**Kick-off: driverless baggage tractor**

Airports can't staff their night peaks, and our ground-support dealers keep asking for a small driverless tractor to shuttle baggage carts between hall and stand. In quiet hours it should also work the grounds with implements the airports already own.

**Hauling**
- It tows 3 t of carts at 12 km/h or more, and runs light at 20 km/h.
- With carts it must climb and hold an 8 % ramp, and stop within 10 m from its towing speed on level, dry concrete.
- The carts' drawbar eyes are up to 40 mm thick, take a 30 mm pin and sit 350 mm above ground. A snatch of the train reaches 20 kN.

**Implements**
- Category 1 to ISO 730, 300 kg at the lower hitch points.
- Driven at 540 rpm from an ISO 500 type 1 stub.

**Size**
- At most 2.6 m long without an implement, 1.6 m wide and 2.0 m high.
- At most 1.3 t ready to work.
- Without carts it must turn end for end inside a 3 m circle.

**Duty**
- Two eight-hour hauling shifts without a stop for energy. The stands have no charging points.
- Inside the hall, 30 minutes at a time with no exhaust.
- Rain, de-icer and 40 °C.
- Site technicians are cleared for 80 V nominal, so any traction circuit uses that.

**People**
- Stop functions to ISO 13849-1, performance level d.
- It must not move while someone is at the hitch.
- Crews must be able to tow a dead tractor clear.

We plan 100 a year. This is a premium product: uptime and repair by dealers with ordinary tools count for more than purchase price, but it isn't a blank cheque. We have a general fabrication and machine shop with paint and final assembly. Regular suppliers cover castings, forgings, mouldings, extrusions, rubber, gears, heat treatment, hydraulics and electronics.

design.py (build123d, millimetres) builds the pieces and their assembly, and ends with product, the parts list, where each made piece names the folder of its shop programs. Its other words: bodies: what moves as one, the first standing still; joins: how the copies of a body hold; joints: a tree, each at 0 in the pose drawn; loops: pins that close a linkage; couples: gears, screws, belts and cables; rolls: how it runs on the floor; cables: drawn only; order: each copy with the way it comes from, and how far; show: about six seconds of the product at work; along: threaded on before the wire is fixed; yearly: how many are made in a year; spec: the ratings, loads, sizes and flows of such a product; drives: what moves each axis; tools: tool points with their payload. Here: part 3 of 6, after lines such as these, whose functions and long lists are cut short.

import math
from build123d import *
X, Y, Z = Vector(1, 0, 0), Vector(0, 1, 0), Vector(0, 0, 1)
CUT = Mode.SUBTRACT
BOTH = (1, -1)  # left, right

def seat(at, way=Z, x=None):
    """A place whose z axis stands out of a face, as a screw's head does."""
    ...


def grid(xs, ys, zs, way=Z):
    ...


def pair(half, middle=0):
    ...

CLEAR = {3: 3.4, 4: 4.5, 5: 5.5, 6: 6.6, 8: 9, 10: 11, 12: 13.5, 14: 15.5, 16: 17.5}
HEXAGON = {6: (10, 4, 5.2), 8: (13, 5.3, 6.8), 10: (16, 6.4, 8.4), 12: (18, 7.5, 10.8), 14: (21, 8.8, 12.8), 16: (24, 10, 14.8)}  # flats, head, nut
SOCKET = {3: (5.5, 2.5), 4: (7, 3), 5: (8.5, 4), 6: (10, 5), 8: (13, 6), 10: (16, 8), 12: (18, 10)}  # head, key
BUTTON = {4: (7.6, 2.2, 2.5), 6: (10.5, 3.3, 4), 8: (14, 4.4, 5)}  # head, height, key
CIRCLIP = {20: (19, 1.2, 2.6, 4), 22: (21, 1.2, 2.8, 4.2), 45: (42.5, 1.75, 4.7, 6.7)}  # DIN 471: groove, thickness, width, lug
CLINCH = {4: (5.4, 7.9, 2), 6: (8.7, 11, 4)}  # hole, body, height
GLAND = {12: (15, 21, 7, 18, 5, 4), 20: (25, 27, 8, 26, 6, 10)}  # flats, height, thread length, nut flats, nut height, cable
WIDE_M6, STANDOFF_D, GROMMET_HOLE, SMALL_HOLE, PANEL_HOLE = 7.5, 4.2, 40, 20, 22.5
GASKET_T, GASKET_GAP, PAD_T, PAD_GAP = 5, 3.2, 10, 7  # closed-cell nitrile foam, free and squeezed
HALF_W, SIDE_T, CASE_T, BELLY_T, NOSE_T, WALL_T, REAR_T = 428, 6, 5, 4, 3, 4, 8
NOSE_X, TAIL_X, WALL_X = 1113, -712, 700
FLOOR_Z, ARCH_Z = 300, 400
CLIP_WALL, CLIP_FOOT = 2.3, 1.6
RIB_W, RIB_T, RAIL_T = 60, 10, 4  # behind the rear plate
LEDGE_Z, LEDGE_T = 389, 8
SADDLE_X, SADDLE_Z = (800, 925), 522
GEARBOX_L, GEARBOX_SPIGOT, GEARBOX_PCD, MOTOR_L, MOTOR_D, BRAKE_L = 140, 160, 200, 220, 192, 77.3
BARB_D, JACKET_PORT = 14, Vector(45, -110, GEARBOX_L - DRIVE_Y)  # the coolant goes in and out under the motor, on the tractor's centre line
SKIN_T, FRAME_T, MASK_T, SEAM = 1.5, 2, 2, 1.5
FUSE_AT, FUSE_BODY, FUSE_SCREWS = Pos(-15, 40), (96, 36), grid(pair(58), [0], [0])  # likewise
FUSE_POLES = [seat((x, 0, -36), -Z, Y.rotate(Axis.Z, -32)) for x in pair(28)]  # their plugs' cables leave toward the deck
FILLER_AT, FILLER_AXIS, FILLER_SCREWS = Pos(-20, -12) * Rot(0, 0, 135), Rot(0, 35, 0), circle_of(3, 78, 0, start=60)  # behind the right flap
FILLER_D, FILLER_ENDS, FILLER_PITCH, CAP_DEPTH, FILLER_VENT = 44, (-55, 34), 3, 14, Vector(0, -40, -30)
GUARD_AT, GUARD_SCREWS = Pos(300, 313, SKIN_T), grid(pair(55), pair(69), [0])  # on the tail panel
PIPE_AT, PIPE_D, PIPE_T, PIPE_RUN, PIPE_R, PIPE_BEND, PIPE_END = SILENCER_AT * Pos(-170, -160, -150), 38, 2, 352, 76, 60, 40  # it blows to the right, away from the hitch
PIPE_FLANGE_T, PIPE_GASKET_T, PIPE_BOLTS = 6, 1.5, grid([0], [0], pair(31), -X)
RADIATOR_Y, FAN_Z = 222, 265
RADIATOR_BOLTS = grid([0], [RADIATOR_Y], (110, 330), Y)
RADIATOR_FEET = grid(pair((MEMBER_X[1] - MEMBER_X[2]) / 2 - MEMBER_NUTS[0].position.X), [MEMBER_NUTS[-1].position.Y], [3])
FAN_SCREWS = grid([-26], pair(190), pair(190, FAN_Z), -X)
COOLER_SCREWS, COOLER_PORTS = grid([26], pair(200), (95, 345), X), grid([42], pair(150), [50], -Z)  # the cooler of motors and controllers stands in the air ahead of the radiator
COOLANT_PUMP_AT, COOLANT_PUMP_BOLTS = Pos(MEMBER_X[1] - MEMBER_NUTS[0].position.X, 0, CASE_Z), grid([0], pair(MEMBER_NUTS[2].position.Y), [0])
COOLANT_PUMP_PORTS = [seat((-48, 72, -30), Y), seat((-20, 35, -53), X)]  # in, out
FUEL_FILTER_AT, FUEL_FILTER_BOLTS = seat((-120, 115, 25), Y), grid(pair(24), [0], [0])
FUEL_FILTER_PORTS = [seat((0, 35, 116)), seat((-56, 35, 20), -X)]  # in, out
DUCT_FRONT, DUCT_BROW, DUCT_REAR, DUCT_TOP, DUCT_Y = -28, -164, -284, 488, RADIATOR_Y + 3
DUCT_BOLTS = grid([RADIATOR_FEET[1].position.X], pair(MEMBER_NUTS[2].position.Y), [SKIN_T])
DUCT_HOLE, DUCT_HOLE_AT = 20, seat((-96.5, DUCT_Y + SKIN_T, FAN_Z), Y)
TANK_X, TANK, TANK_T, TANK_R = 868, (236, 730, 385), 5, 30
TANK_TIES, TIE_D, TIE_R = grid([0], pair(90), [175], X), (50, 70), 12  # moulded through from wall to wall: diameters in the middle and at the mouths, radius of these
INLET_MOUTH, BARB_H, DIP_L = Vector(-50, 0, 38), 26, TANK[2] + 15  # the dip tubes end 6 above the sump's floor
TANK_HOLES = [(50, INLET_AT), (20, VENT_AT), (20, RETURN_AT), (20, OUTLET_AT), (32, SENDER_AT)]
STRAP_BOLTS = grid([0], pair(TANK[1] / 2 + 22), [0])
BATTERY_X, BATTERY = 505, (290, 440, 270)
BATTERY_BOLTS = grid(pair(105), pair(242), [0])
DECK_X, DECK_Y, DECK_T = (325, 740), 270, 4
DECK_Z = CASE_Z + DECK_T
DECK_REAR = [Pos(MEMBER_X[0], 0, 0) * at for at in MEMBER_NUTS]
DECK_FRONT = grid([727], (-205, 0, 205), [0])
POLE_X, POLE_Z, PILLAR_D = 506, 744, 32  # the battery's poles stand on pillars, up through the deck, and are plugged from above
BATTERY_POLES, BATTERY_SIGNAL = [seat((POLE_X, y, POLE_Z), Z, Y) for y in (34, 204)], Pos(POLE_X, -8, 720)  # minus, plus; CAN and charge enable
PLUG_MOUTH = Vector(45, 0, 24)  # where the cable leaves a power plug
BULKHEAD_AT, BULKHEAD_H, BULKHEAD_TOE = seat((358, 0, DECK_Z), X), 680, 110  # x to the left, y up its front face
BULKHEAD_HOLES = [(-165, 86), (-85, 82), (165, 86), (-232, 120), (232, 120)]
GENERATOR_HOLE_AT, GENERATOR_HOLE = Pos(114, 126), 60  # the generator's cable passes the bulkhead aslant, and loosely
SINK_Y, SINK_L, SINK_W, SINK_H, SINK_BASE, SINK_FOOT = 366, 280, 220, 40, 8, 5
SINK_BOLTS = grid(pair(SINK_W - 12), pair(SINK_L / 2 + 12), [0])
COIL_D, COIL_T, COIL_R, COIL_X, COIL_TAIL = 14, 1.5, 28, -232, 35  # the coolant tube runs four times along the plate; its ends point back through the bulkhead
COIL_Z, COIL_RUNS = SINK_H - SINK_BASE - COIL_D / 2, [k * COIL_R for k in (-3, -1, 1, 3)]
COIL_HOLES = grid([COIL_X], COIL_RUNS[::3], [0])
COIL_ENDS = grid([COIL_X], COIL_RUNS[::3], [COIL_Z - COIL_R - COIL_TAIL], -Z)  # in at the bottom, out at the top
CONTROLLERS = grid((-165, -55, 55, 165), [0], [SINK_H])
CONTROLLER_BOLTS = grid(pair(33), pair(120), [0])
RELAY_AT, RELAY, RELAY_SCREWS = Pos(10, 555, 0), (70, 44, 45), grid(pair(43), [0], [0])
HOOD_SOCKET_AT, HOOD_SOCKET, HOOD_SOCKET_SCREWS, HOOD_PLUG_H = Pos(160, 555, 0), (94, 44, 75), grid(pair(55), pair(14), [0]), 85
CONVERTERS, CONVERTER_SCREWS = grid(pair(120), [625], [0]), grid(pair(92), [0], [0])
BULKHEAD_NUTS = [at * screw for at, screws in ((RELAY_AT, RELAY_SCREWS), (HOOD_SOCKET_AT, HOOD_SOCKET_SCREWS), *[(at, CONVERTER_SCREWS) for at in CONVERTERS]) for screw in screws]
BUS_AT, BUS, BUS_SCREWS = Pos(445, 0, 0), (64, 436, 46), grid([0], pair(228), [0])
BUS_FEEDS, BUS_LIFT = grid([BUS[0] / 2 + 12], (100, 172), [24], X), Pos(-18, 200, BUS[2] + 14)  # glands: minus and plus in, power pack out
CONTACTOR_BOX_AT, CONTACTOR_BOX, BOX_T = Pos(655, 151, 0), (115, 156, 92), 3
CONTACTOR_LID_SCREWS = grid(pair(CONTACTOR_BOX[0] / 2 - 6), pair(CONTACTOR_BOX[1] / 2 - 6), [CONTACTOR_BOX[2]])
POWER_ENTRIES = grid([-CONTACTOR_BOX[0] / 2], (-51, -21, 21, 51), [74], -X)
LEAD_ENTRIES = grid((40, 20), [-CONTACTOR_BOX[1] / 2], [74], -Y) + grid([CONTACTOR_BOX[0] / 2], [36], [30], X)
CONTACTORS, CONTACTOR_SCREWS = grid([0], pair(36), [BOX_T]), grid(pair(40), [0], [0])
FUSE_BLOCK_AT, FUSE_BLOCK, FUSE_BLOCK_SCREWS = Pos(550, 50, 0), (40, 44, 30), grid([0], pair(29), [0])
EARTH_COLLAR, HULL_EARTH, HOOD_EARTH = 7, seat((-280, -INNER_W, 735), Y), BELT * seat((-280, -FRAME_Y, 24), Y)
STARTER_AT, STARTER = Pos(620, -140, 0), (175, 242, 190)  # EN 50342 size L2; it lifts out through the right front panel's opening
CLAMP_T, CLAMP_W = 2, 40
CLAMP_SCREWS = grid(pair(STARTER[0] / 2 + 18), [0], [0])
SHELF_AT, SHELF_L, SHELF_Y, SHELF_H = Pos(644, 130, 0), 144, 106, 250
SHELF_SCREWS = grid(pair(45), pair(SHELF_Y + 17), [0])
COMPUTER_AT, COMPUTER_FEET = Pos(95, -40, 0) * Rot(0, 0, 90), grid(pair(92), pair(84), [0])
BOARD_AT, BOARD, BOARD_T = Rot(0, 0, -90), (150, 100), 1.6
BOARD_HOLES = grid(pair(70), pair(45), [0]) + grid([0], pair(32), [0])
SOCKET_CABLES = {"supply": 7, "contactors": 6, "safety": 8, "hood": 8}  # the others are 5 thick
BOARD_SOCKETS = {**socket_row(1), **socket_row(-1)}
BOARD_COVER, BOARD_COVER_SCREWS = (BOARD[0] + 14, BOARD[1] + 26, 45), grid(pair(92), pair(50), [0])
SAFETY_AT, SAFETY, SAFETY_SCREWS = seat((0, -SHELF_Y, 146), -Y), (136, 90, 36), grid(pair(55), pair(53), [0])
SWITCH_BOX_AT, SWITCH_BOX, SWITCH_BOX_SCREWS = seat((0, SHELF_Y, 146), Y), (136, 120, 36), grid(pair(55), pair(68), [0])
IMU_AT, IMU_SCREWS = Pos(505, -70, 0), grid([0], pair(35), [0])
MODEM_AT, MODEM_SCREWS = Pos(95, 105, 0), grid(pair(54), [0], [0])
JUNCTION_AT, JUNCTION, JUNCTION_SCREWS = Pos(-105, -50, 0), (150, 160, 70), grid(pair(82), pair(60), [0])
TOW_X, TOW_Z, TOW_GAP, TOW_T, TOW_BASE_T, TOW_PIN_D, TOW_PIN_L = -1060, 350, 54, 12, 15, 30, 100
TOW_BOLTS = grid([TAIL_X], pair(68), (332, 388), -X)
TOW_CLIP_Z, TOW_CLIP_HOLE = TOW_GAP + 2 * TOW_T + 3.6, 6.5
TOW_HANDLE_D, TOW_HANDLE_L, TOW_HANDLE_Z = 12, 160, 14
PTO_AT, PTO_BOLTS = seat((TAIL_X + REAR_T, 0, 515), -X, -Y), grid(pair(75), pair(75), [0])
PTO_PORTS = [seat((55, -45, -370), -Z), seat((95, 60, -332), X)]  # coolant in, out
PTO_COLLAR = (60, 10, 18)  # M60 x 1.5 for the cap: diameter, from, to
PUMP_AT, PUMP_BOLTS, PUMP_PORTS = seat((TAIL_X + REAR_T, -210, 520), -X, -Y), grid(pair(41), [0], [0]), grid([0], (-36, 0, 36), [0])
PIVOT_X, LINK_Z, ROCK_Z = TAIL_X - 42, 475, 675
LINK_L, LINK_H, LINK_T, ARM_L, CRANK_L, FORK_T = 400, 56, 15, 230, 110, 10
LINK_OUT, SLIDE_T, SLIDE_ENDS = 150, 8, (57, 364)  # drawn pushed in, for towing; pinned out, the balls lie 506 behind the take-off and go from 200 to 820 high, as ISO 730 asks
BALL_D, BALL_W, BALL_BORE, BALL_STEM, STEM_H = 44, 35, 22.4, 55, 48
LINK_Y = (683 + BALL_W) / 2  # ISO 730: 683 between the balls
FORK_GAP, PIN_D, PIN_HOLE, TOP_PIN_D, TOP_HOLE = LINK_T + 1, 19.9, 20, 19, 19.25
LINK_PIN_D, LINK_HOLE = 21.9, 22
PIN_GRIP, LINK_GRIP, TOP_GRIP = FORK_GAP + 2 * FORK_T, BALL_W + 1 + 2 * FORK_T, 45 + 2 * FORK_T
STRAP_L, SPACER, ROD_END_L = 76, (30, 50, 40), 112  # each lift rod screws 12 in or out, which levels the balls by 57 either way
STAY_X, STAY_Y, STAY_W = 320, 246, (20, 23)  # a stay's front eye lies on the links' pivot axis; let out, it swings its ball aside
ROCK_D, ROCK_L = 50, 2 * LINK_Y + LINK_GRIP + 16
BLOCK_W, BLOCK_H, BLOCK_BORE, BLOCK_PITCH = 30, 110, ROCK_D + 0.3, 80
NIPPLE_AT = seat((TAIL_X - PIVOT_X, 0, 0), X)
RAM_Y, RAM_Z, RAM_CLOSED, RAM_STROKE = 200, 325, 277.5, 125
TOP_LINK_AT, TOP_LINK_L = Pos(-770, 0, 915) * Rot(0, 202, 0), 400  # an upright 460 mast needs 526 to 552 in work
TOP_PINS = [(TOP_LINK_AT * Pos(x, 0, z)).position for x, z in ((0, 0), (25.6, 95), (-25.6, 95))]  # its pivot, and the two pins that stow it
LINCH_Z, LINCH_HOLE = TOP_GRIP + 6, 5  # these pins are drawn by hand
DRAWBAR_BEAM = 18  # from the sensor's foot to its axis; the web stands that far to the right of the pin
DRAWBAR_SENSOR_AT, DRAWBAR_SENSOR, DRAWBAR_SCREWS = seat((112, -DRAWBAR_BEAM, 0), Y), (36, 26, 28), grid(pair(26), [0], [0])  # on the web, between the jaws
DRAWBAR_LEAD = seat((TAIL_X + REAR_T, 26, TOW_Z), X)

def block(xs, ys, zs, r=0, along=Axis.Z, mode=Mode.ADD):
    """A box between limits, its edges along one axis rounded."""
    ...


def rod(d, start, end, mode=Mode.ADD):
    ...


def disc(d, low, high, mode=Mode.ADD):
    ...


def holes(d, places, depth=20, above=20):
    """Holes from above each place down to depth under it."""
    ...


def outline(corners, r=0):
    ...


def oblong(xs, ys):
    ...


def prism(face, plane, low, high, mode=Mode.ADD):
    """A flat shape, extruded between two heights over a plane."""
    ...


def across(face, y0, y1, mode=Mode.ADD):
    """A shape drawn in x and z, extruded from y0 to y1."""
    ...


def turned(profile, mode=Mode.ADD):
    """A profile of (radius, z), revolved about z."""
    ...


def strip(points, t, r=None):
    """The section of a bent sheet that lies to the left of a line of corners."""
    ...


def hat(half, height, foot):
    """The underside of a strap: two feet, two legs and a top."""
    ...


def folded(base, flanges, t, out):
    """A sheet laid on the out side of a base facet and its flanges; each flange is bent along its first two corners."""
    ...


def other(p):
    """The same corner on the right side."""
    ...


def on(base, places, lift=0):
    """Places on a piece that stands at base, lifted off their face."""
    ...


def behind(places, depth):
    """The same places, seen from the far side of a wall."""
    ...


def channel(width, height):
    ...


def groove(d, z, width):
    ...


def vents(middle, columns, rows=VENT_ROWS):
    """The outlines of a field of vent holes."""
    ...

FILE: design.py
def make_tail_pipe():
    with BuildPart() as pipe:
        with BuildLine() as path:
            run = Line((0, 0), (-PIPE_RUN, 0))
            bend = JernArc(run @ 1, run % 1, PIPE_R, PIPE_BEND)
            Line(bend @ 1, bend @ 1 + (bend % 1) * PIPE_END)
        with BuildSketch(Plane.YZ):
            Circle(PIPE_D / 2)
            Circle(PIPE_D / 2 - PIPE_T, mode=CUT)
        sweep(path=path.line)
    return pipe.part


def pipe_flange(t):
    with BuildPart() as flange:
        with BuildSketch(Plane.YZ):
            SlotOverall(84, 54, rotation=90)
            Circle(PIPE_D / 2 + 0.2, mode=CUT)
        extrude(amount=-t)
        holes(CLEAR[8], PIPE_BOLTS)
    return flange.part


def make_pipe_flange():
    return pipe_flange(PIPE_FLANGE_T)


def make_exhaust_gasket():
    return pipe_flange(PIPE_GASKET_T)


def make_exhaust_guard():
    """Keeps hands off the end of the tail pipe."""
    with BuildPart() as guard:
        prism(strip(hat(56, 74, 25), SKIN_T), Plane.YZ, -78, 78)
        with BuildSketch(Plane.XZ):
            Polygon((50, 90), (50, 68), (78, 45), (78, 90), align=None)  # the mouth follows the pipe's end
        extrude(amount=60, both=True, mode=CUT)
        add([Solid.extrude(Face(vent), Z * 90) for vent in vents((-14, 0), 8, 7)], mode=CUT)
        holes(CLEAR[6], GUARD_SCREWS)
    return guard.part


def make_duct_side():
    """The duct leads the fan's air to the tail panel's slots, so that it can't go round through the radiator again."""
    with BuildPart() as side:
        across(outline([(18, 8), (18, DUCT_TOP), (DUCT_BROW, DUCT_TOP), (DUCT_REAR, 55), (DUCT_REAR, 8)], 4), *pair(SKIN_T / 2))
        holes(CLEAR[8], RADIATOR_BOLTS, 2 * DUCT_Y)
        holes(DUCT_HOLE, [DUCT_HOLE_AT], 2 * DUCT_Y)
    return side.part


def make_duct_roof():
    with BuildPart() as roof:
        prism(strip(channel(2 * DUCT_Y, 22), SKIN_T), Plane.YZ, DUCT_BROW, DUCT_FRONT)
    return roof.part


def make_duct_floor():
    with BuildPart() as floor:
        across(strip([(DUCT_REAR + RIB_W - 5, 0), (DUCT_FRONT, 0), (DUCT_FRONT, 43)], SKIN_T), *pair(RADIATOR_Y - 2))
        holes(WIDE_M6, DUCT_BOLTS)
    return floor.part


def make_radiator():
    with BuildPart() as radiator:
        block(pair(26), pair(RADIATOR_Y), pair(220, FAN_Z), 10, Axis.Y)
        for x in pair(24):
            block(pair(4, x), pair(178), pair(178, FAN_Z), mode=CUT)  # the core lies inside the frame
        with Locations(*[(0, 12 * k, FAN_Z) for k in range(-14, 15)]):
            Box(60, 7, 350, mode=CUT)  # air ways between the tubes
        rod(44, (0, 0, FAN_Z + 220), (0, 0, FAN_Z + 245))
        rod(28, (26, 50, FAN_Z + 200), (50, 50, FAN_Z + 200))
        rod(28, (26, 200, FAN_Z - 100), (50, 200, FAN_Z - 100))
        holes(8, RADIATOR_BOLTS + on(Rot(0, 0, 180), RADIATOR_BOLTS), 16)
        holes(6, FAN_SCREWS + COOLER_SCREWS, 12)
    return radiator.part


def make_motor_cooler():
    with BuildPart() as cooler:
        block((26, 74), pair(170), (70, 370), 6, Axis.Y)
        with Locations(*[(50, 12 * k, 220) for k in range(-13, 14)]):
            Box(60, 7, 220, mode=CUT)  # air ways between the tubes
        for z in {at.position.Z for at in COOLER_SCREWS}:
            block((26, 29), pair(212), pair(12, z), 5, Axis.X)
        holes(CLEAR[6], COOLER_SCREWS)
        block((32, 68), (-160, -90), (365, 485), 6)  # header tank
        rod(30, (50, -125, 485), (50, -125, 505))  # filler cap, the circuit's highest point
        for at in COOLER_PORTS:
            rod(BARB_D, at.position, at.position + Z * 25)
    return cooler.part


def make_coolant_pump():
    """Hangs from its foot behind the cross member."""
    with BuildPart() as pump:
        block((-62, 12), pair(92), (0, 4), 8)
        block((-60, -36), pair(30), (-10, 0))
        rod(52, (-48, -50, -30), (-48, 50, -30))
        for at in COOLANT_PUMP_PORTS:
            rod(BARB_D, at.position, (at * Pos(0, 0, -30)).position)
        holes(CLEAR[6], COOLANT_PUMP_BOLTS)
    return pump.part


def make_radiator_bracket():
    with BuildPart() as bracket:
        y = RADIATOR_Y + 3
        folded([(-92, y, 3), (92, y, 3), (92, y, 30), (22, y, 350), (-22, y, 350), (-92, y, 30)], [[(x, v, 3) for x, v in oblong(pair(92), (y, y + 35))]], 3, -Y)
        holes(CLEAR[8], RADIATOR_BOLTS)
        holes(WIDE_M6, RADIATOR_FEET)
    return bracket.part


def make_fan_shroud():
    with BuildPart() as shroud:
        block((-29, -26), pair(202), pair(202, FAN_Z), 12, Axis.X)
        rod(366, (-75, 0, FAN_Z), (-29, 0, FAN_Z))
        rod(358, (-71, 0, FAN_Z), (-26, 0, FAN_Z), CUT)
        with BuildSketch(Plane((-75, 0, FAN_Z), x_dir=Y, z_dir=X)):  # finger guard
            for r in range(177, 60, -13):
                Circle(r)
                Circle(r - 10, mode=CUT)
            with PolarLocations(0, 3, angular_range=180):
                Rectangle(370, 10, mode=CUT)
        extrude(amount=4, mode=CUT)
        rod(110, (-115, 0, FAN_Z), (-71, 0, FAN_Z))
        rod(10.1, (-95, 0, FAN_Z), (-71, 0, FAN_Z), CUT)
        rod(60.2, (-105.1, 0, FAN_Z), (-84.9, 0, FAN_Z), CUT)
        holes(CLEAR[6], FAN_SCREWS)
    return shroud.part


def make_fan_rotor():
    with BuildPart() as rotor:
        rod(100, (-68, 0, FAN_Z), (-34, 0, FAN_Z))
        rod(10, (-90, 0, FAN_Z), (-68, 0, FAN_Z))
        rod(60, (-105, 0, FAN_Z), (-85, 0, FAN_Z))
        with Locations(*[Pos(-51, 0, FAN_Z) * Rot(360 * k / 7, 0, 0) * Pos(0, 0, 105) * Rot(0, 0, 28) for k in range(7)]):
            Box(2.5, 56, 134)
    return rotor.part


def tank_body(wall=0):
    """The tank's outside, or the room that lies wall inside it."""
    with BuildPart() as sump:  # it sits between the two saddles
        block((SADDLE_X[0] + 25.3 + wall - TANK_X, SADDLE_X[1] - 25.3 - wall - TANK_X), pair(300 - wall), (wall - 26, 40))
        fillet(sump.edges(), 12 - wall)
    with BuildPart() as body:
        block(pair(TANK[0] / 2 - wall), pair(TANK[1] / 2 - wall), (wall, TANK[2] - wall))
        fillet(body.edges(), TANK_R - wall)
        for at in grid(pair(TANK[0] / 2 + 52), (-180, 0, 180), [0]):  # flutes stiffen the broad walls
            rod(120 + 2 * wall, at.position, at.position + Z * TANK[2], CUT)
        waist, mouth = [d / 2 + wall for d in TIE_D]
        half, taper = TANK[0] / 2, (mouth - waist) / (TANK[0] / 2)
        with Locations(*TANK_TIES, *behind(TANK_TIES, 0)):  # the ties keep a full, warm tank from creeping outward
            Cone(waist, mouth, half, align=(Align.CENTER, Align.CENTER, Align.MIN), mode=CUT)
        fillet([edge for edge in body.edges().filter_by(GeomType.CIRCLE) if abs(edge.radius - mouth + taper * wall) < 0.01], TIE_R - wall)
        add(sump.part)
        fillet(body.faces().filter_by(Plane.XY).sort_by(Axis.Z)[1].inner_wires()[0].edges(), 4 + wall)
    return body.part


def make_fuel_tank():
    with BuildPart() as tank:
        add(tank_body())
        add(tank_body(TANK_T), mode=CUT)
        for d, at in TANK_HOLES:
            holes(d, [at], 10)
    return tank.part


def make_filler_neck():
    """Its flange lies behind the recess's floor."""
    (low, high), way = FILLER_ENDS, (FILLER_AXIS * Pos(Z)).position
    with BuildPart() as neck:
        disc(92, -10, -2)
        rod(FILLER_D, way * (low + 18), way * high)
        rod(38, way * low, Vector())
        for d, mode in ((10, Mode.ADD), (6, CUT)):
            rod(d, way * FILLER_VENT.Z, (FILLER_AXIS * Pos(FILLER_VENT)).position, mode)
        rod(33, way * low, way * high, CUT)
        holes(4, FILLER_SCREWS, 10, 0)
    return neck.part


def make_fuel_cap():
    with BuildPart() as cap:
        disc(FILLER_D + 8, -CAP_DEPTH, 3)
        disc(FILLER_D, -CAP_DEPTH, 0, CUT)
        block(pair(4), pair(24), (3, 14), 3)
    return cap.part


def make_tank_inlet():
    with BuildPart() as inlet:
        turned([(0, -TANK_T), (24.8, -TANK_T), (24.8, 0), (36, 0), (36, 6), (22, 6), (22, 60), (0, 60)])
        for d, mode in ((38, Mode.ADD), (32, CUT)):
            rod(d, Z * INLET_MOUTH.Z, INLET_MOUTH, mode)
        disc(36, -TANK_T, 56, CUT)
    return inlet.part


def hose_barb(reach):
    with BuildPart() as barb:
        turned([(3, -reach), (4, -reach), (4, -9), (9.8, -TANK_T), (9.8, 0), (19, 0), (19, 4), (4.2, 4), (4.2, BARB_H - 6), (4.8, BARB_H - 6), (4, BARB_H), (3, BARB_H)])
    return barb.part


def make_dip_tube():
    return hose_barb(DIP_L)


def make_vent_barb():
    return hose_barb(20)  # filling stops here, which leaves room for the fuel to expand


def make_level_sender():
    with BuildPart() as sender:
        turned([(0, -TANK[2]), (11, -TANK[2]), (11, -12), (15.3, -12), (16.7, -TANK_T), (16, -TANK_T), (16, 0), (24, 0), (24, 12), (6, 12), (6, 22), (0, 22)])
    return sender.part


def make_fuel_filter():
    with BuildPart() as strainer:
        block(pair(36), (-14, 50), (0, 6), 6)
        block(pair(36), (20, 50), (0, 96), 6)  # head
        for d, low, high in ((70, 50, 150), (58, 150, 175), (14, 175, 187)):  # element, water bowl, drain cock
            rod(d, (0, low, 56), (0, high, 56))
        for at in FUEL_FILTER_PORTS:
            rod(9, at.position, (at * Pos(0, 0, -22)).position)
        holes(CLEAR[8], FUEL_FILTER_BOLTS)
    return strainer.part


def make_tank_strap():
    with BuildPart() as strap:
        prism(strip(hat(TANK[1] / 2, TANK[2] + PAD_GAP, 36), 2), Plane.YZ, -15, 15)
        holes(WIDE_M6, STRAP_BOLTS)
    return strap.part


def foam_pad(length, width):
    """Keeps a strap tight on what it holds."""
    with BuildPart() as pad:
        block(pair(length / 2), pair(width / 2), (-PAD_T, 0))
    return pad.part


def make_tank_pad():
    return foam_pad(30, TANK[1] - 2 * TANK_R)


def make_battery_pad():
    return foam_pad(STARTER[0] - 10, CLAMP_W)


# ---------------------------------------------------------------- electrics
def pole(at, mode=Mode.ADD):
    """A touch-proof pin in its shroud, with the bead on which a plug latches."""
    add(at * Solid.revolve(outline([(0, 0), (10, 0), (10, 5), (10.3, 5.5), (10, 8), (10, 16), (0, 16)]).moved(Plane.XZ.location), 360, Axis.Z), mode=mode)


def make_power_plug():
    """Angled, sealed, and let go by a button; it is only ever drawn with the main fuse out."""
    with BuildPart() as plug:
        disc(PILLAR_D, 0, 38)
        rod(24, Z * PLUG_MOUTH.Z, PLUG_MOUTH)
        pole(Pos(), CUT)
    return plug.part


def make_traction_battery():
    *poles, signal = on(Pos(-BATTERY_X, 0, -LEDGE_Z), [*BATTERY_POLES, BATTERY_SIGNAL])
    with BuildPart() as battery:
        block(pair(BATTERY[0] / 2), pair(BATTERY[1] / 2), (0, BATTERY[2]), 12)
        block(pair(125), pair(258), (0, 6), 10)
        holes(CLEAR[8], BATTERY_BOLTS)
        for at in poles:
            rod(PILLAR_D, at.position, at.position - Z * 100)
            pole(at)
        rod(PILLAR_D / 2, signal.position, signal.position - Z * 100)
    return battery.part

def make_deck():
    with BuildPart() as deck:
        block(DECK_X, pair(DECK_Y), (-DECK_T, 0), 8)
        holes(WIDE_M6, DECK_REAR + DECK_FRONT)
        holes(CLINCH[6][0], on(SHELF_AT, SHELF_SCREWS) + on(STARTER_AT, CLAMP_SCREWS))
        holes(4, on(BUS_AT, BUS_SCREWS) + on(FUSE_BLOCK_AT, FUSE_BLOCK_SCREWS) + on(IMU_AT, IMU_SCREWS) + [CONTACTOR_BOX_AT * at * screw for at in CONTACTORS for screw in CONTACTOR_SCREWS])
        prism(outline(oblong(pair(55), pair(95)), 20), STARTER_AT, -5, 5, CUT)
        holes(PILLAR_D + 10, BATTERY_POLES, POLE_Z + DECK_T)
        holes(PILLAR_D / 2 + 10, [BATTERY_SIGNAL], POLE_Z)
    return deck.part


def make_bulkhead():
    """Drawn with its front face on z = 0; the foot points back and the two side flanges, which brace it on the deck, forward."""
    with BuildPart() as wall:
        half = DECK_Y - 4
        sides = [[(x, 10, 0), (x, BULKHEAD_H, 0), (x, BULKHEAD_H, 25), (x, 0, BULKHEAD_TOE), (x, 0, 18), (x, 10, 8)] for x in pair(half)]
        foot = [(8 - half, 0, 0), (half - 8, 0, 0), (half - 8, 0, -32), (8 - half, 0, -32)]
        folded([(x, y, 0) for x, y in oblong(pair(half), (0, BULKHEAD_H))], [foot, *sides], 2, -Z)
        holes(WIDE_M6, on(BULKHEAD_AT.inverse() * Pos(0, 0, DECK_Z), DECK_REAR))
        holes(GROMMET_HOLE, [Pos(x, y) for x, y in BULKHEAD_HOLES])
        holes(GENERATOR_HOLE, [GENERATOR_HOLE_AT])
        holes(CLINCH[6][0], on(Pos(0, SINK_Y), SINK_BOLTS))
        holes(CLINCH[4][0], BULKHEAD_NUTS)
        holes(SMALL_HOLE, on(Pos(0, SINK_Y), COIL_HOLES))
    return wall.part


def make_heat_mat():
    with BuildPart() as mat:
        block(pair(198), (165, 534), (0, 10), 10)
    return mat.part


def sink_section():
    """A base on two feet, with four grooves for the coolant tube toward the bulkhead."""
    half = SINK_L / 2
    with BuildSketch() as section:
        add(outline(oblong(pair(half), (SINK_H - SINK_BASE, SINK_H))))
        for s in BOTH:
            add(outline([(s * y, z) for y, z in ((half - 5, SINK_H), (half - 5, 0), (half + 24, 0), (half + 24, SINK_FOOT), (half, SINK_FOOT), (half, SINK_H))]))
        with Locations(*[(y, COIL_Z) for y in COIL_RUNS]):
            Rectangle(COIL_D + 8, COIL_D)
            with Locations((0, -COIL_D / 2)):
                SlotCenterToCenter(COIL_D, COIL_D + 0.2, rotation=90, mode=CUT)
    return section.sketch


def make_cooling_plate():
    with BuildPart() as sink:
        prism(sink_section(), Plane.YZ, -SINK_W, SINK_W)
        holes(5, [at * bolt for at in CONTROLLERS for bolt in CONTROLLER_BOLTS])
        holes(CLEAR[6], SINK_BOLTS)
    return sink.part


def make_coolant_tube():
    """Bedded in the plate's grooves with heat-conducting epoxy. The beads for its hoses are not drawn."""
    with BuildPart() as tube:
        with BuildLine() as path:
            for s, end in zip((-1, 1), COIL_ENDS):
                x, y, z = end.position
                tail = Line((x, y, z), (x, y, z + COIL_TAIL))
                knee = TangentArc(tail @ 1, (x + COIL_R, y, COIL_Z), tangent=Z)
                run = Line(knee @ 1, (SINK_W, y, COIL_Z))
                turn = TangentArc(run @ 1, (SINK_W, s * COIL_R, COIL_Z), tangent=X)
                back = Line(turn @ 1, (-SINK_W, s * COIL_R, COIL_Z))
            TangentArc(back @ 1, other(back @ 1), tangent=-X)
        with BuildSketch(Plane(COIL_ENDS[0])):
            Circle(COIL_D / 2)
            Circle(COIL_D / 2 - COIL_T, mode=CUT)
        sweep(path=path.wire())
    return tube.part


def footed(size, foot, screws, thread, r=6):
    """A case on a base plate, foot thick, that reaches past its screws."""
    reach = [max(max(abs(tuple(at.position)[k]) for at in screws) + 1.5 * thread + 1, size[k] / 2) for k in (0, 1)]
    block(pair(reach[0]), pair(reach[1]), (0, foot), r)
    block(pair(size[0] / 2), pair(size[1] / 2), (foot, size[2]), r)
    holes(CLEAR[thread], screws)


def finned(size, count):
    """Cooling grooves across the top of a case."""
    with Locations((0, 0, size[2])):
        with GridLocations((size[0] - 20) / count, 0, count, 1):
            Box(6, size[1], 20, mode=CUT)


CONTROLLER_PORTS = {"phases": (0, -128, 55), "plus": (-32, -112, 32), "minus": (32, -112, 62), "signal": (0, 80, 83)}


def make_motor_controller():
    with BuildPart() as controller:
        footed((104, 208, 75), 8, CONTROLLER_BOLTS, 5)
        for name, d in (("phases", 38), ("plus", 20), ("minus", 20)):
            x, y, z = CONTROLLER_PORTS[name]
            rod(d, (x, -100, z), (x, y, z))
        block(pair(25), pair(10, 80), (75, 83), 4)
    return controller.part


def make_charge_relay():
    with BuildPart() as relay:
        footed(RELAY, 3, RELAY_SCREWS, 4)
    return relay.part


def hood_insert(mode):
    """What the hood socket pushes into its plug."""
    length, width, height = HOOD_SOCKET
    block(pair(length / 2 - 5), pair(width / 2 - 5), (height, height + 16), 3, mode=mode)
    for y in pair(width / 2 - 6.5):
        rod(4, (-20, y, height + 6), (20, y, height + 6), mode)


def make_hood_socket():
    with BuildPart() as socket:
        footed(HOOD_SOCKET, 3, HOOD_SOCKET_SCREWS, 4)
        hood_insert(Mode.ADD)
    return socket.part


def make_hood_plug():
    length, width, height = HOOD_SOCKET
    with BuildPart() as plug:
        block(pair(length / 2), pair(width / 2), (height, height + HOOD_PLUG_H - 25), 6)
        disc(34, height, height + HOOD_PLUG_H)
        hood_insert(CUT)
    return plug.part


def make_converter():
    with BuildPart() as converter:
        footed((165, 90, 52), 3, CONVERTER_SCREWS, 4)
        finned((165, 90, 52), 12)
    return converter.part


def make_bus_block():
    """Two copper bars in a sealed case, with a pair of glands under each controller."""
    with BuildPart() as bus:
        footed(BUS, 5, BUS_SCREWS, 4)
        glands = [Pos(15 * s, at.position.X + 32 * s, BUS_LIFT.position.Z) for at in CONTROLLERS for s in BOTH]
        for at in (*glands, *BUS_FEEDS, BUS_LIFT):
            rod(24, at.position, (at * Pos(0, 0, -15)).position)
    return bus.part


def make_contactor_box():
    length, width, height = CONTACTOR_BOX
    with BuildPart() as box:
        block(pair(length / 2), pair(width / 2), (0, height), 5)
        block(pair(length / 2 - BOX_T), pair(width / 2 - BOX_T), (BOX_T, height), 2, mode=CUT)
        for at in CONTACTOR_LID_SCREWS:
            rod(10, at.position, at.position - Z * height)
        holes(4, CONTACTOR_LID_SCREWS, 10)
        holes(CLEAR[4], [at * screw for at in CONTACTORS for screw in CONTACTOR_SCREWS])
        holes(20, POWER_ENTRIES, BOX_T)
        holes(10, LEAD_ENTRIES, BOX_T)
    return box.part


def make_contactor_lid():
    length, width, height = CONTACTOR_BOX
    with BuildPart() as lid:
        block(pair(length / 2), pair(width / 2), (height, height + BOX_T), 5)
        holes(CLEAR[4], CONTACTOR_LID_SCREWS)
    return lid.part


def make_contactor():
    with BuildPart() as contactor:
        block(pair(47), pair(12), (0, 5), 6)
        disc(62, 0, 62)
        holes(CLEAR[4], CONTACTOR_SCREWS)
        for y in pair(15):
            rod(16, (0, y, 62), (0, y, 80))
    return contactor.part


def make_main_fuse():
    """Its flange lies on the recess's floor; pulling the plug by its handle isolates the battery."""
    with BuildPart() as fuse:
        block(pair(66), pair(23), (0, 4), 6)
        block(*[pair(size / 2) for size in FUSE_BODY], (-36, 12), 4)
        block(pair(44), pair(6), (8, 42), 5, Axis.Y)
        block(pair(37), pair(6), (13, 35), 3, Axis.Y, CUT)
        for at in FUSE_POLES:
            pole(at)
        holes(CLEAR[4], FUSE_SCREWS)
    return fuse.part


def make_fuse_block():
    with BuildPart() as fuses:
        footed(FUSE_BLOCK, 5, FUSE_BLOCK_SCREWS, 4)
    return fuses.part


def make_starter_battery():
    with BuildPart() as battery:
        block(pair(STARTER[0] / 2), pair(STARTER[1] / 2), (0, STARTER[2]), 6)
        chamfer(battery.edges().filter_by(Plane.XY), 2)
        for y in pair(95):
            block((-90, -40), pair(30, y), (STARTER[2] - 22, STARTER[2]), mode=CUT)
            rod(18, (-62, y, STARTER[2] - 22), (-62, y, STARTER[2] - 3))
    return battery.part


CLAMP_LINE = hat(STARTER[0] / 2, STARTER[2] + 2 + PAD_GAP, 30)


def make_battery_clamp():
    with BuildPart() as clamp:
        across(strip(CLAMP_LINE, CLAMP_T), *pair(CLAMP_W / 2))
        holes(WIDE_M6, CLAMP_SCREWS)
    return clamp.part


def make_battery_tray():
    half = STARTER[1] / 2 + 2.5
    with BuildPart() as tray:
        prism(strip([(-half, 25), (-half, 0), (half, 0), (half, 25)], 2), Plane.YZ, -70, 70)
    return tray.part


SHELF_LINE = hat(SHELF_Y - 2, SHELF_H - 2, 32)


def make_shelf():
    """Bridges the contactor box. Its right leg is a piece of its own, spot welded inside the lip, since so deep a bridge can't be folded."""
    with BuildPart() as shelf:
        prism(strip([(-SHELF_Y, SHELF_H - 30), (-SHELF_Y, SHELF_H - 2), *SHELF_LINE[3:]], 2), Plane.YZ, -SHELF_L / 2, SHELF_L / 2)
        board_at = Pos(0, 0, SHELF_H) * BOARD_AT
        holes(WIDE_M6, SHELF_SCREWS)
        holes(CLINCH[4][0], on(SWITCH_BOX_AT, SWITCH_BOX_SCREWS) + on(board_at, BOARD_COVER_SCREWS))
        holes(STANDOFF_D, on(board_at, BOARD_HOLES))
    return shelf.part


def make_shelf_leg():
    with BuildPart() as leg:
        prism(strip([*SHELF_LINE[:2], (2 - SHELF_Y, SHELF_H - 6)], 2), Plane.YZ, -SHELF_L / 2, SHELF_L / 2)
        holes(WIDE_M6, SHELF_SCREWS)
        holes(CLINCH[4][0], on(SAFETY_AT, SAFETY_SCREWS))
    return leg.part


def make_damper():
    with BuildPart() as damper:
        turned([(0, -10), (2, -10), (2, 0), (7.5, 0), (7.5, 15), (2, 15), (2, 9), (0, 9)])
    return damper.part


def make_computer():
    with BuildPart() as computer:
        footed((166, 190, 80), 3, COMPUTER_FEET, 4)
        finned((166, 190, 80), 12)
        for y in range(-70, 71, 20):
            rod(14, (83, y, 45), (95, y, 45))  # M12 sockets
    return computer.part


def make_switch_box():
    with BuildPart() as box:
        footed(SWITCH_BOX, 3, SWITCH_BOX_SCREWS, 4)
        finned(SWITCH_BOX, 10)
    return box.part


def make_junction_box():
    with BuildPart() as box:
        footed(JUNCTION, 3, JUNCTION_SCREWS, 4)
    return box.part


def make_safety_controller():
    with BuildPart() as controller:
        footed(SAFETY, 3, SAFETY_SCREWS, 4)
    return controller.part


def make_inertial_unit():
    with BuildPart() as unit:
        footed((42, 56, 26), 3, IMU_SCREWS, 4)
    return unit.part


def make_radio_modem():
    with BuildPart() as modem:
        footed((94, 74, 32), 3, MODEM_SCREWS, 4)
    return modem.part


def make_stop_board():
    with BuildPart() as board:
        block(pair(BOARD[0] / 2), pair(BOARD[1] / 2), (0, BOARD_T))
        holes(3.2, BOARD_HOLES)
    return board.part


def cable_holes(extra, z):
    """A hole over each of the board's sockets. The leads are threaded and wired on the bench, and stay with the board: each has a sealed plug at its far end."""
    for name, (x, y) in BOARD_SOCKETS.items():
        holes(SOCKET_CABLES.get(name, 5) + extra, [Pos(x, y, z)])


def make_board_cover():
    length, width, height = BOARD_COVER
    with BuildPart() as cover:
        for at in BOARD_COVER_SCREWS:
            rod(9, at.position, at.position - Z * GASKET_GAP)  # these limit the gasket's squeeze
        footed(BOARD_COVER, 3, BOARD_COVER_SCREWS, 4)
        block(pair(length / 2 - 2.5), pair(width / 2 - 2.5), (0, height - 2.5), 4, mode=CUT)
        cable_holes(1, height)
    return cover.part


def make_board_gasket():
    length, width, _ = BOARD_COVER
    with BuildPart() as gasket:
        block(pair(length / 2 + 21), pair(width / 2 + 4), pair(GASKET_T / 2), 8)
        block(pair(length / 2 - 6), pair(width / 2 - 7), pair(GASKET_T / 2), 4, mode=CUT)
        holes(9.25, BOARD_COVER_SCREWS)
    return gasket.part


def make_cable_seal():
    """Glued on the cover; each hole is smaller than its cable."""
    with BuildPart() as seal:
        block(pair(BOARD[0] / 2), pair(BOARD[1] / 2 + 6), (0, GASKET_T), 6)
        cable_holes(-0.5, 0)
    return seal.part


# ---------------------------------------------------------------- tow jaw, take-off and linkage
def make_tow_base():
    with BuildPart() as base:
        block((TAIL_X - TOW_BASE_T, TAIL_X), pair(95), (FLOOR_Z, 414), 10, Axis.X)
        holes(CLEAR[16], TOW_BOLTS)
        holes(SMALL_HOLE + 6, [DRAWBAR_LEAD], REAR_T + TOW_BASE_T)
    return base.part


def make_tow_jaw():
    """Drawn about the pin."""
    root = TAIL_X - TOW_BASE_T - TOW_X
    with BuildPart() as jaw:
        with BuildSketch():
            Circle(38)
            Rectangle(root, 76, align=(Align.MIN, Align.CENTER))
            Circle(TOW_PIN_D / 2 + 0.25, mode=CUT)
        extrude(amount=TOW_T)
    return jaw.part


def make_tow_web():
    with BuildPart() as web:
        block((70, TAIL_X - TOW_BASE_T - TOW_X), (-DRAWBAR_BEAM - FORK_T, -DRAWBAR_BEAM), pair(TOW_GAP / 2))
        holes(4, on(DRAWBAR_SENSOR_AT, DRAWBAR_SCREWS))
    return web.part


def make_drawbar_sensor():
    """Looks back along the web, square at the pin. It reports an empty jaw only while its first echo comes from the bare pin."""
    with BuildPart() as sensor:
        footed(DRAWBAR_SENSOR, 3, DRAWBAR_SCREWS, 4, 3)
        rod(16, (0, 0, DRAWBAR_BEAM), (-DRAWBAR_SENSOR[0] / 2 - 2, 0, DRAWBAR_BEAM))
    return sensor.part


TOW_PIN_LINE = [(TOW_PIN_D / 2 - 4, -TOW_PIN_L), (TOW_PIN_D / 2, 7 - TOW_PIN_L), (TOW_PIN_D / 2, 0), (21, 0), (22, 1), (22, 25)]


def make_tow_pin():
    with BuildPart() as pin:
        turned([(0, -TOW_PIN_L), *TOW_PIN_LINE, (0, 25)])
        holes(TOW_CLIP_HOLE, [seat((0, 0, -TOW_CLIP_Z), Y)])
        holes(TOW_HANDLE_D, [seat((0, 0, TOW_HANDLE_Z), Y)], 25, 25)
    return pin.part


def make_tow_pin_handle():
    with BuildPart() as handle:
        turned(oblong((TOW_HANDLE_D / 2 - 2.5, TOW_HANDLE_D / 2 + 0.03), pair(TOW_HANDLE_L / 2)))
        block((0, TOW_HANDLE_D), pair(0.5), pair(TOW_HANDLE_L / 2), mode=CUT)
    return handle.part


def make_r_clip():
    with BuildPart() as clip:
        with BuildLine() as wire:
            Line((51, 0), (-49, 0))
            loop = TangentArc((-49, 0), (-35, 17), tangent=(-1, 0))
            dip = TangentArc(loop @ 1, (-13.9, 11.6), tangent=loop % 1)
            grip = TangentArc(dip @ 1, (13.9, 11.6), tangent=dip % 1)
            TangentArc(grip @ 1, (32, 11.5), tangent=grip % 1)
        with BuildSketch(Plane.YZ.offset(51)):
            Circle(3)
        sweep(path=wire.line)
    return clip.part


def make_take_off_drive():
    with BuildPart() as drive:
        block(pair(95), pair(95), (-18, 0), 16)
        turned([(0, 10), (44, 10), (44.8, 9), (44.8, 0), (82, 0), (82, -110), (90, -116), (90, -340), (80, -350), (0, -350)])
        disc(MOTOR_D, -320, -130)  # water jacket
        for at in PTO_PORTS:
            rod(BARB_D, at.position, (at * Pos(0, 0, -40)).position)
        block((80, 125), pair(35), (-340, -270), 6, Axis.X)  # terminal box
        disc(*PTO_COLLAR)
        disc(40.1, -20, PTO_COLLAR[2], CUT)
        disc(100, -80.1, -19.9, CUT)
        holes(12, PTO_BOLTS, 18, 0)
    return drive.part


def make_take_off_shaft():
    """ISO 500 type 1: 35 mm, six splines, and the 29.4 groove for the yoke's lock pin 38 from the end."""
    with BuildPart() as shaft:
        turned([(0, -80), (48, -80), (48, -20), (20, -20), (20, 16), (17.4, 18), (17.4, 90), (15, 94), (0, 94)])
        with BuildSketch(Plane.XY.offset(20)):
            Circle(18)
            Circle(14.3, mode=CUT)
            with PolarLocations(0, 3, angular_range=180):
                Rectangle(40, 8.6, mode=CUT)
        extrude(amount=80, mode=CUT)
        with Locations((0, 0, 94 - 38)):
            Torus(29.4 / 2 + 6.8, 6.8, mode=CUT)
    return shaft.part


def make_take_off_cap():
    """Stands still, and covers the stub while no cardan shaft is on it."""
    d, low, high = PTO_COLLAR
    with BuildPart() as cap:
        turned([(d / 2, low), (d / 2 + 4, low), (d / 2 + 4, high + 5), (27, high + 8), (25, 101), (22, 104), (0, 104), (0, 101), (22, 101), (24, high + 5), (d / 2, high + 2)])
    return cap.part


def make_take_off_guard():
    with BuildPart() as guard:
        prism(strip([(-142.5, -45), (-142.5, 120), (142.5, 120), (142.5, -45)], 3), Plane.XY, 0, 115)  # ISO 500: 285 wide inside
    return guard.part


def make_power_pack():
    with BuildPart() as pack:
        block(pair(56), pair(56), (-50, 0), 8)
        disc(104, -172, -50)  # motor
        block(pair(35), (35, 85), (-165, -75), 6)  # its controller
        block(pair(52), (-110, -54), (-165, -5), 10)  # tank
        holes(10, PUMP_BOLTS, 18, 0)
        for at in PUMP_PORTS:
            rod(20, at.position, at.position + Z * 24)
    return pack.part


def make_rockshaft():
    with BuildPart() as shaft:
        rod(ROCK_D, (0, -ROCK_L / 2, 0), (0, ROCK_L / 2, 0))
    return shaft.part


def lever(length, root, tip, t, pin):
    """A flat lever from the origin back along -x, with a pin hole at its tip."""
    lean = math.asin((root - tip) / length)
    way = Vector(-math.sin(lean), math.cos(lean))
    a, b = way * root, way * tip - X * length
    with BuildPart() as arm:
        with BuildSketch(Plane.XZ):
            with BuildLine():
                Line(a, b)
                ThreePointArc(b, (-length - tip, 0), other(b))
                Line(other(b), other(a))
                ThreePointArc(other(a), (root, 0), a)
            make_face()
            Circle(ROCK_D / 2 + 0.2, mode=CUT)
        extrude(amount=t / 2, both=True)
        holes(pin, [seat((-length, 0, 0), Y)])
    return arm.part


def make_lift_arm():
    return lever(ARM_L, 36, 22, FORK_T, LINK_HOLE)


def make_lift_crank():
    return lever(CRANK_L, 36, 20, LINK_T, PIN_HOLE)


def make_rockshaft_block():
    """Half a plummer block; its joint lies on x = 0."""
    with BuildPart() as half:
        block((0, TAIL_X - PIVOT_X), pair(BLOCK_W / 2), pair(BLOCK_H / 2))
        rod(BLOCK_BORE, (0, -20, 0), (0, 20, 0), CUT)
        holes(CLEAR[12], grid([0], [0], pair(BLOCK_PITCH / 2), -X), 50)
        holes(6, [NIPPLE_AT])
    return half.part


def make_lower_link():
    """A ball end is welded to its front end."""
    with BuildPart() as link:
        block((-BALL_STEM, BALL_STEM + 1 - LINK_L), pair(LINK_T / 2), pair(LINK_H / 2))
        holes(LINK_HOLE, grid((-ARM_L, -STAY_X), [0], [0], Y))
    return link.part


def make_link_slide():
    """Two of these are welded to the rear ball end and straddle the link. The pins of lift rod and stay hold them by either pair of holes."""
    with BuildPart() as slide:
        block([-x for x in SLIDE_ENDS], pair(SLIDE_T / 2), pair(LINK_H / 2), 6, Axis.Y)
        holes(LINK_HOLE, grid([out - x for x in (ARM_L, STAY_X) for out in (0, LINK_OUT)], [0], [0], Y))
    return slide.part


def ball_eye(d):
    """A category 1 ball in its ring; it swivels there, but is drawn as one with it."""
    add(Solid.make_sphere(BALL_D / 2))
    block(pair(BALL_D), pair(BALL_W / 2), pair(BALL_D), mode=Mode.INTERSECT)
    rod(d, (0, -10, 0), (0, 10, 0))
    rod(BALL_BORE, (0, -BALL_W, 0), (0, BALL_W, 0), CUT)


def make_ball_end():
    with BuildPart() as end:
        ball_eye(68)
        block((BALL_D / 2 + 1, BALL_STEM), pair(FORK_GAP / 2), pair(STEM_H / 2))
    return end.part


def make_rod_end():
    with BuildPart() as end:
        ball_eye(60)
        disc(20, -ROD_END_L, -BALL_D / 2 - 2)
    return end.part


def make_stay():
    """Drawn from its front eye, for the left link."""
    far = Vector(-STAY_X, LINK_Y - LINK_GRIP / 2 - STAY_Y)
    front, rear = -X * 34, far + (30, -5)
    with BuildPart() as stay:
        rod(16, front, rear)
        rod(28, front + (rear - front) * 0.15, front + (rear - front) * 0.65)
        for eye, crank, width, bore in zip((Vector(), far), (front - X * 8, rear + X * 8), STAY_W, (PIN_HOLE, LINK_HOLE)):
            block((eye.X, crank.X), pair(width / 2, eye.Y), pair(10))
            rod(bore + 20, eye - Y * width / 2, eye + Y * width / 2)
            holes(bore, [seat(eye, Y)])
    return stay.part


def make_lift_strap():
    with BuildPart() as strap:
        with BuildSketch(Plane.XZ):
            Circle(22)
            Rectangle(SPACER[0], STRAP_L, align=(Align.CENTER, Align.MIN))
        extrude(amount=FORK_T / 2, both=True)
        holes(LINK_HOLE, [seat((0, 0, 0), Y)])
    return strap.part


def make_strap_spacer():
    """Joins two straps into a fork, and is tapped for the rod end."""
    with BuildPart() as spacer:
        block(pair(SPACER[0] / 2), pair(SPACER[1] / 2), (0, SPACER[2]))
        disc(20, 0, SPACER[2], CUT)
    return spacer.part


def pivot_lug(t, pin):
    with BuildPart() as lug:
        with BuildSketch(Plane.XZ):
            Circle(24)
            Rectangle(TAIL_X - PIVOT_X, 48, align=(Align.MIN, Align.CENTER))
        extrude(amount=t / 2, both=True)
        holes(pin, [seat((0, 0, 0), Y)])
    return lug.part


def make_link_lug():
    return pivot_lug(FORK_T, LINK_HOLE)


def make_cylinder_lug():
    return pivot_lug(LINK_T, PIN_HOLE)


def make_top_link_cheek():
    with BuildPart() as cheek:
        across(outline([(TAIL_X, 680), (-718, 680), (-724, 700), (-738, 708), (-850, 815), (-856, 850), (-790, 940), (-750, 940), (TAIL_X, 895)]), *pair(FORK_T / 2))
        holes(TOP_HOLE, [seat(pin, Y) for pin in TOP_PINS])
    return cheek.part


def make_top_link():
    """A turnbuckle with a ball at each end, drawn upright."""
    with BuildPart() as link:
        turned([(0, 20), (11, 20), (11, 70), (16, 75), (16, TOP_LINK_L - 75), (11, TOP_LINK_L - 70), (11, TOP_LINK_L - 20), (0, TOP_LINK_L - 20)])
        rod(10, (-45, 0, TOP_LINK_L / 2), (45, 0, TOP_LINK_L / 2))
        for z in (0, TOP_LINK_L):
            rod(56, (0, -11, z), (0, 11, z))
            rod(30, (0, -22, z), (0, 22, z))
            rod(TOP_HOLE, (0, -22, z), (0, 22, z), CUT)
    return link.part


def fork(z, way, depth):
    """A clevis about the pin at z; its stem points along way."""
    rod(40, (0, -PIN_GRIP / 2, z), (0, PIN_GRIP / 2, z))
    block(pair(13), pair(PIN_GRIP / 2), (z, z + (depth + 8) * way))
    block(pair(21), pair(FORK_GAP / 2), (z - 21 * way, z + depth * way), mode=CUT)
    holes(PIN_HOLE, [seat((0, 0, z), Y)])


def make_cylinder_barrel():
    with BuildPart() as barrel:
        fork(0, 1, 32)
        disc(50, 36, RAM_CLOSED - 69)
        block(pair(18), (-55, -20), (42, 92), 4)  # load-holding valve
        rod(20, (0, -42, RAM_CLOSED - 86), (0, -20, RAM_CLOSED - 86))
        rod(10, (0, -33, 90), (0, -33, RAM_CLOSED - 86))  # pipe to the rod side
        disc(40.1, 48, 73 + RAM_STROKE, CUT)
        disc(25.1, 70, RAM_CLOSED, CUT)
    return barrel.part


def make_cylinder_rod():
    with BuildPart() as ram:
        fork(0, -1, 60)
        disc(25, 70 - RAM_CLOSED, -64)
        disc(40, 48 - RAM_CLOSED, 73 - RAM_CLOSED)
    return ram.part


def pin_line(d, grip):
    """(radius, z) of a headed pin from its tip to its top; the head bears on z = 0."""
    return [(d / 2 - 1, -grip - 6), (d / 2, -grip - 5), (d / 2, 0), (13.5, 0), (14, 0.5), (14, 5)]


def pin_groove(size, grip):
    return CIRCLIP[size][0], -grip - 1.7, 1.5


def headed_pin(d, size, grip):
    with BuildPart() as pin:
        turned([(0, -grip - 6), *pin_line(d, grip), (0, 5)])
        groove(*pin_groove(size, grip))
    return pin.part


def make_pivot_pin():
    return headed_pin(PIN_D, 20, PIN_GRIP)


def make_link_pin():
    return headed_pin(LINK_PIN_D, 22, LINK_GRIP)


def make_top_link_pin():
    line = pin_line(TOP_PIN_D, LINCH_Z + LINCH_HOLE / 2)
    with BuildPart() as pin:
        turned([(0, line[0][1]), *line, (0, 5)])
        holes(LINCH_HOLE, [seat((0, 0, -LINCH_Z), Y)])
    return pin.part


def make_linch_ring():
    with BuildPart() as ring:
        with Locations(Pos(0, TOP_PIN_D / 2 + 5, 0) * Rot(8, 0, 0) * Pos(0, -12.75, 0)):
            Torus(12.75, 1.25)  # it snaps down over the top link pin's end
    return ring.part


def make_linch_pin():
    neck, ring = Y * TOP_PIN_D / 2, make_linch_ring()
    with BuildPart() as linch:
        rod(4.5, neck - Y * 28, neck)
        rod(10, neck, neck + Y * 10)
        add(ring, mode=CUT)
    return linch.part


# ---------------------------------------------------------------- fasteners
def hexagon(flats, low, high, mode=Mode.ADD):
    prism(outline([tuple(X.rotate(Axis.Z, 60 * k) * flats / math.sqrt(3)) for k in range(6)]), Plane.XY, low, high, mode)


def make_bolt(d, length):
    with BuildPart() as bolt:
        hexagon(HEXAGON[d][0], 0, HEXAGON[d][1])
        disc(d, -length, 0)
    return bolt.part


def make_cap_screw(d, length):
    with BuildPart() as screw:
        disc(SOCKET[d][0], 0, d)
        disc(d, -length, 0)
        hexagon(SOCKET[d][1], 0.45 * d, d, CUT)
    return screw.part


def make_button_screw(d, length):
    head, high, key = BUTTON[d]
    with BuildPart() as screw:
        with BuildSketch(Plane.XZ):
            with BuildLine():
                Polyline((0.62 * key, high), (0, high), (0, -length), (d / 2, -length), (d / 2, 0), (head / 2, 0), (head / 2, 0.15 * high))
                RadiusArc((head / 2, 0.15 * high), (0.62 * key, high), -0.6 * head)
            make_face()
        revolve(axis=Axis.Z)
        hexagon(key, 0.4 * high, high, CUT)
    return screw.part


def make_nut(d):
    with BuildPart() as nut:
        hexagon(HEXAGON[d][0], 0, HEXAGON[d][2])
        disc(d, 0, 20, CUT)
    return nut.part


def make_thin_nut(d, flats, high):
    with BuildPart() as nut:
        hexagon(flats, 0, high)
        disc(d, 0, high, CUT)
    return nut.part


def make_washer(bore, d, t):
    with BuildPart() as washer:
        turned(oblong((bore / 2, d / 2), (0, t)))
    return washer.part


def make_locking_nut(d):
    flats, _, high = HEXAGON[d]
    with BuildPart() as nut:
        add(make_nut(d))
        turned([(d / 2, high), (0.47 * flats, high), (0.4 * flats, high + 0.3 * d), (d / 2, high + 0.3 * d)])
    return nut.part


def make_flange_bolt():
    with BuildPart() as bolt:
        turned([(0, -25), (7, -25), (7, 0), (15, 0), (15, 2), (10, 4), (0, 4)])
        hexagon(18, 2, 12.8)
    return bolt.part


def make_drain_plug():
    with BuildPart() as plug:
        disc(12, -12, 0)
        disc(18, 0, 4.5)
        hexagon(6, -2.5, 4.5, CUT)
    return plug.part


GREASE_NIPPLE_D = 6  # thread, major diameter
GREASE_NIPPLE_DEEP = 5.5  # length of the thread
GREASE_NIPPLE_AF = 7  # hexagon, across flats
GREASE_NIPPLE_BODY = 3  # height of the hexagon
GREASE_NIPPLE_ANGLE = 0  # the head's lean from the thread's axis
GREASE_NIPPLE_Z = 3  # height at which the head's axis leaves the thread's
GREASE_NIPPLE_OUT = 0  # along the head's axis to its foot
GREASE_NIPPLE_HEAD = 6.5  # diameter of the head's bead, which the coupler grips


def make_grease_nipple():
    lean = math.radians(GREASE_NIPPLE_ANGLE)
    along = (math.sin(lean), 0, math.cos(lean))
    with BuildPart() as nipple:
        Cylinder(GREASE_NIPPLE_D / 2, GREASE_NIPPLE_DEEP, align=(Align.CENTER, Align.CENTER, Align.MAX))
        chamfer(nipple.edges().group_by(Axis.Z)[0], 0.6)
        with BuildSketch():
            RegularPolygon(GREASE_NIPPLE_AF / 2, 6, major_radius=False, rotation=30)  # a flat faces +x
        extrude(amount=GREASE_NIPPLE_BODY)
        with BuildSketch(Plane(origin=(0, 0, GREASE_NIPPLE_Z), x_dir=(along[2], 0, -along[0]), z_dir=(0, -1, 0))):  # half the head
            f = GREASE_NIPPLE_OUT
            Polygon((0, 0), (3, 0), (3, f), (2.45, f + 1.4), (2.45, f + 2.8), (GREASE_NIPPLE_HEAD / 2, f + 3.8), (GREASE_NIPPLE_HEAD / 2, f + 4.9), (1.6, f + 7.5), (0, f + 7.5), align=None)
        revolve(axis=Axis((0, 0, GREASE_NIPPLE_Z), along))
        with Locations(Plane(origin=(0, 0, GREASE_NIPPLE_Z), x_dir=(along[2], 0, -along[0]), z_dir=along).offset(GREASE_NIPPLE_OUT + 7.5)):
            Cylinder(1, 1, mode=Mode.SUBTRACT)
            with Locations((0, 0, -0.9)):
                Sphere(0.9)  # the ball that closes it
        with Locations((0, 0, -GREASE_NIPPLE_DEEP)):
            Cylinder(1.25, GREASE_NIPPLE_DEEP + GREASE_NIPPLE_Z, align=(Align.CENTER, Align.CENTER, Align.MIN), mode=Mode.SUBTRACT)
    return nipple.part


def make_earth_stud():
    with BuildPart() as stud:
        disc(12, 0, EARTH_COLLAR)
        disc(6, EARTH_COLLAR, EARTH_COLLAR + 10)
    return stud.part


def make_gland(thread):
    flats, high, length, _, _, bore = GLAND[thread]
    with BuildPart() as gland:
        turned([(0, -length), (thread / 2, -length), (thread / 2, 7.5), (0.48 * flats, 7.5), (0.48 * flats, 0.75 * high), (bore / 2 + 2, high), (0, high)])
        hexagon(flats, 0, 6)
        hexagon(flats, 7.5, 0.64 * high)
        disc(bore, -length, high, CUT)
    return gland.part


def make_gland_nut(thread):
    with BuildPart() as nut:
        hexagon(GLAND[thread][3], 0, GLAND[thread][4])
        disc(thread, 0, 10, CUT)
    return nut.part


def clip_axis(size):
    """The middle of a P-clip's loop, from its screw."""
    return Vector(0, size / 2 + CLIP_WALL + 11, size / 2 + CLIP_WALL)


def make_p_clip(size):
    middle = clip_axis(size)
    with BuildPart() as clip:
        block(pair(10), (-10, middle.Y), (0, CLIP_FOOT))
        rod(size + 2 * CLIP_WALL, middle - X * 10, middle + X * 10)
        rod(size, middle - X * 10, middle + X * 10, CUT)
        holes(8.4, [Pos()])
    return clip.part
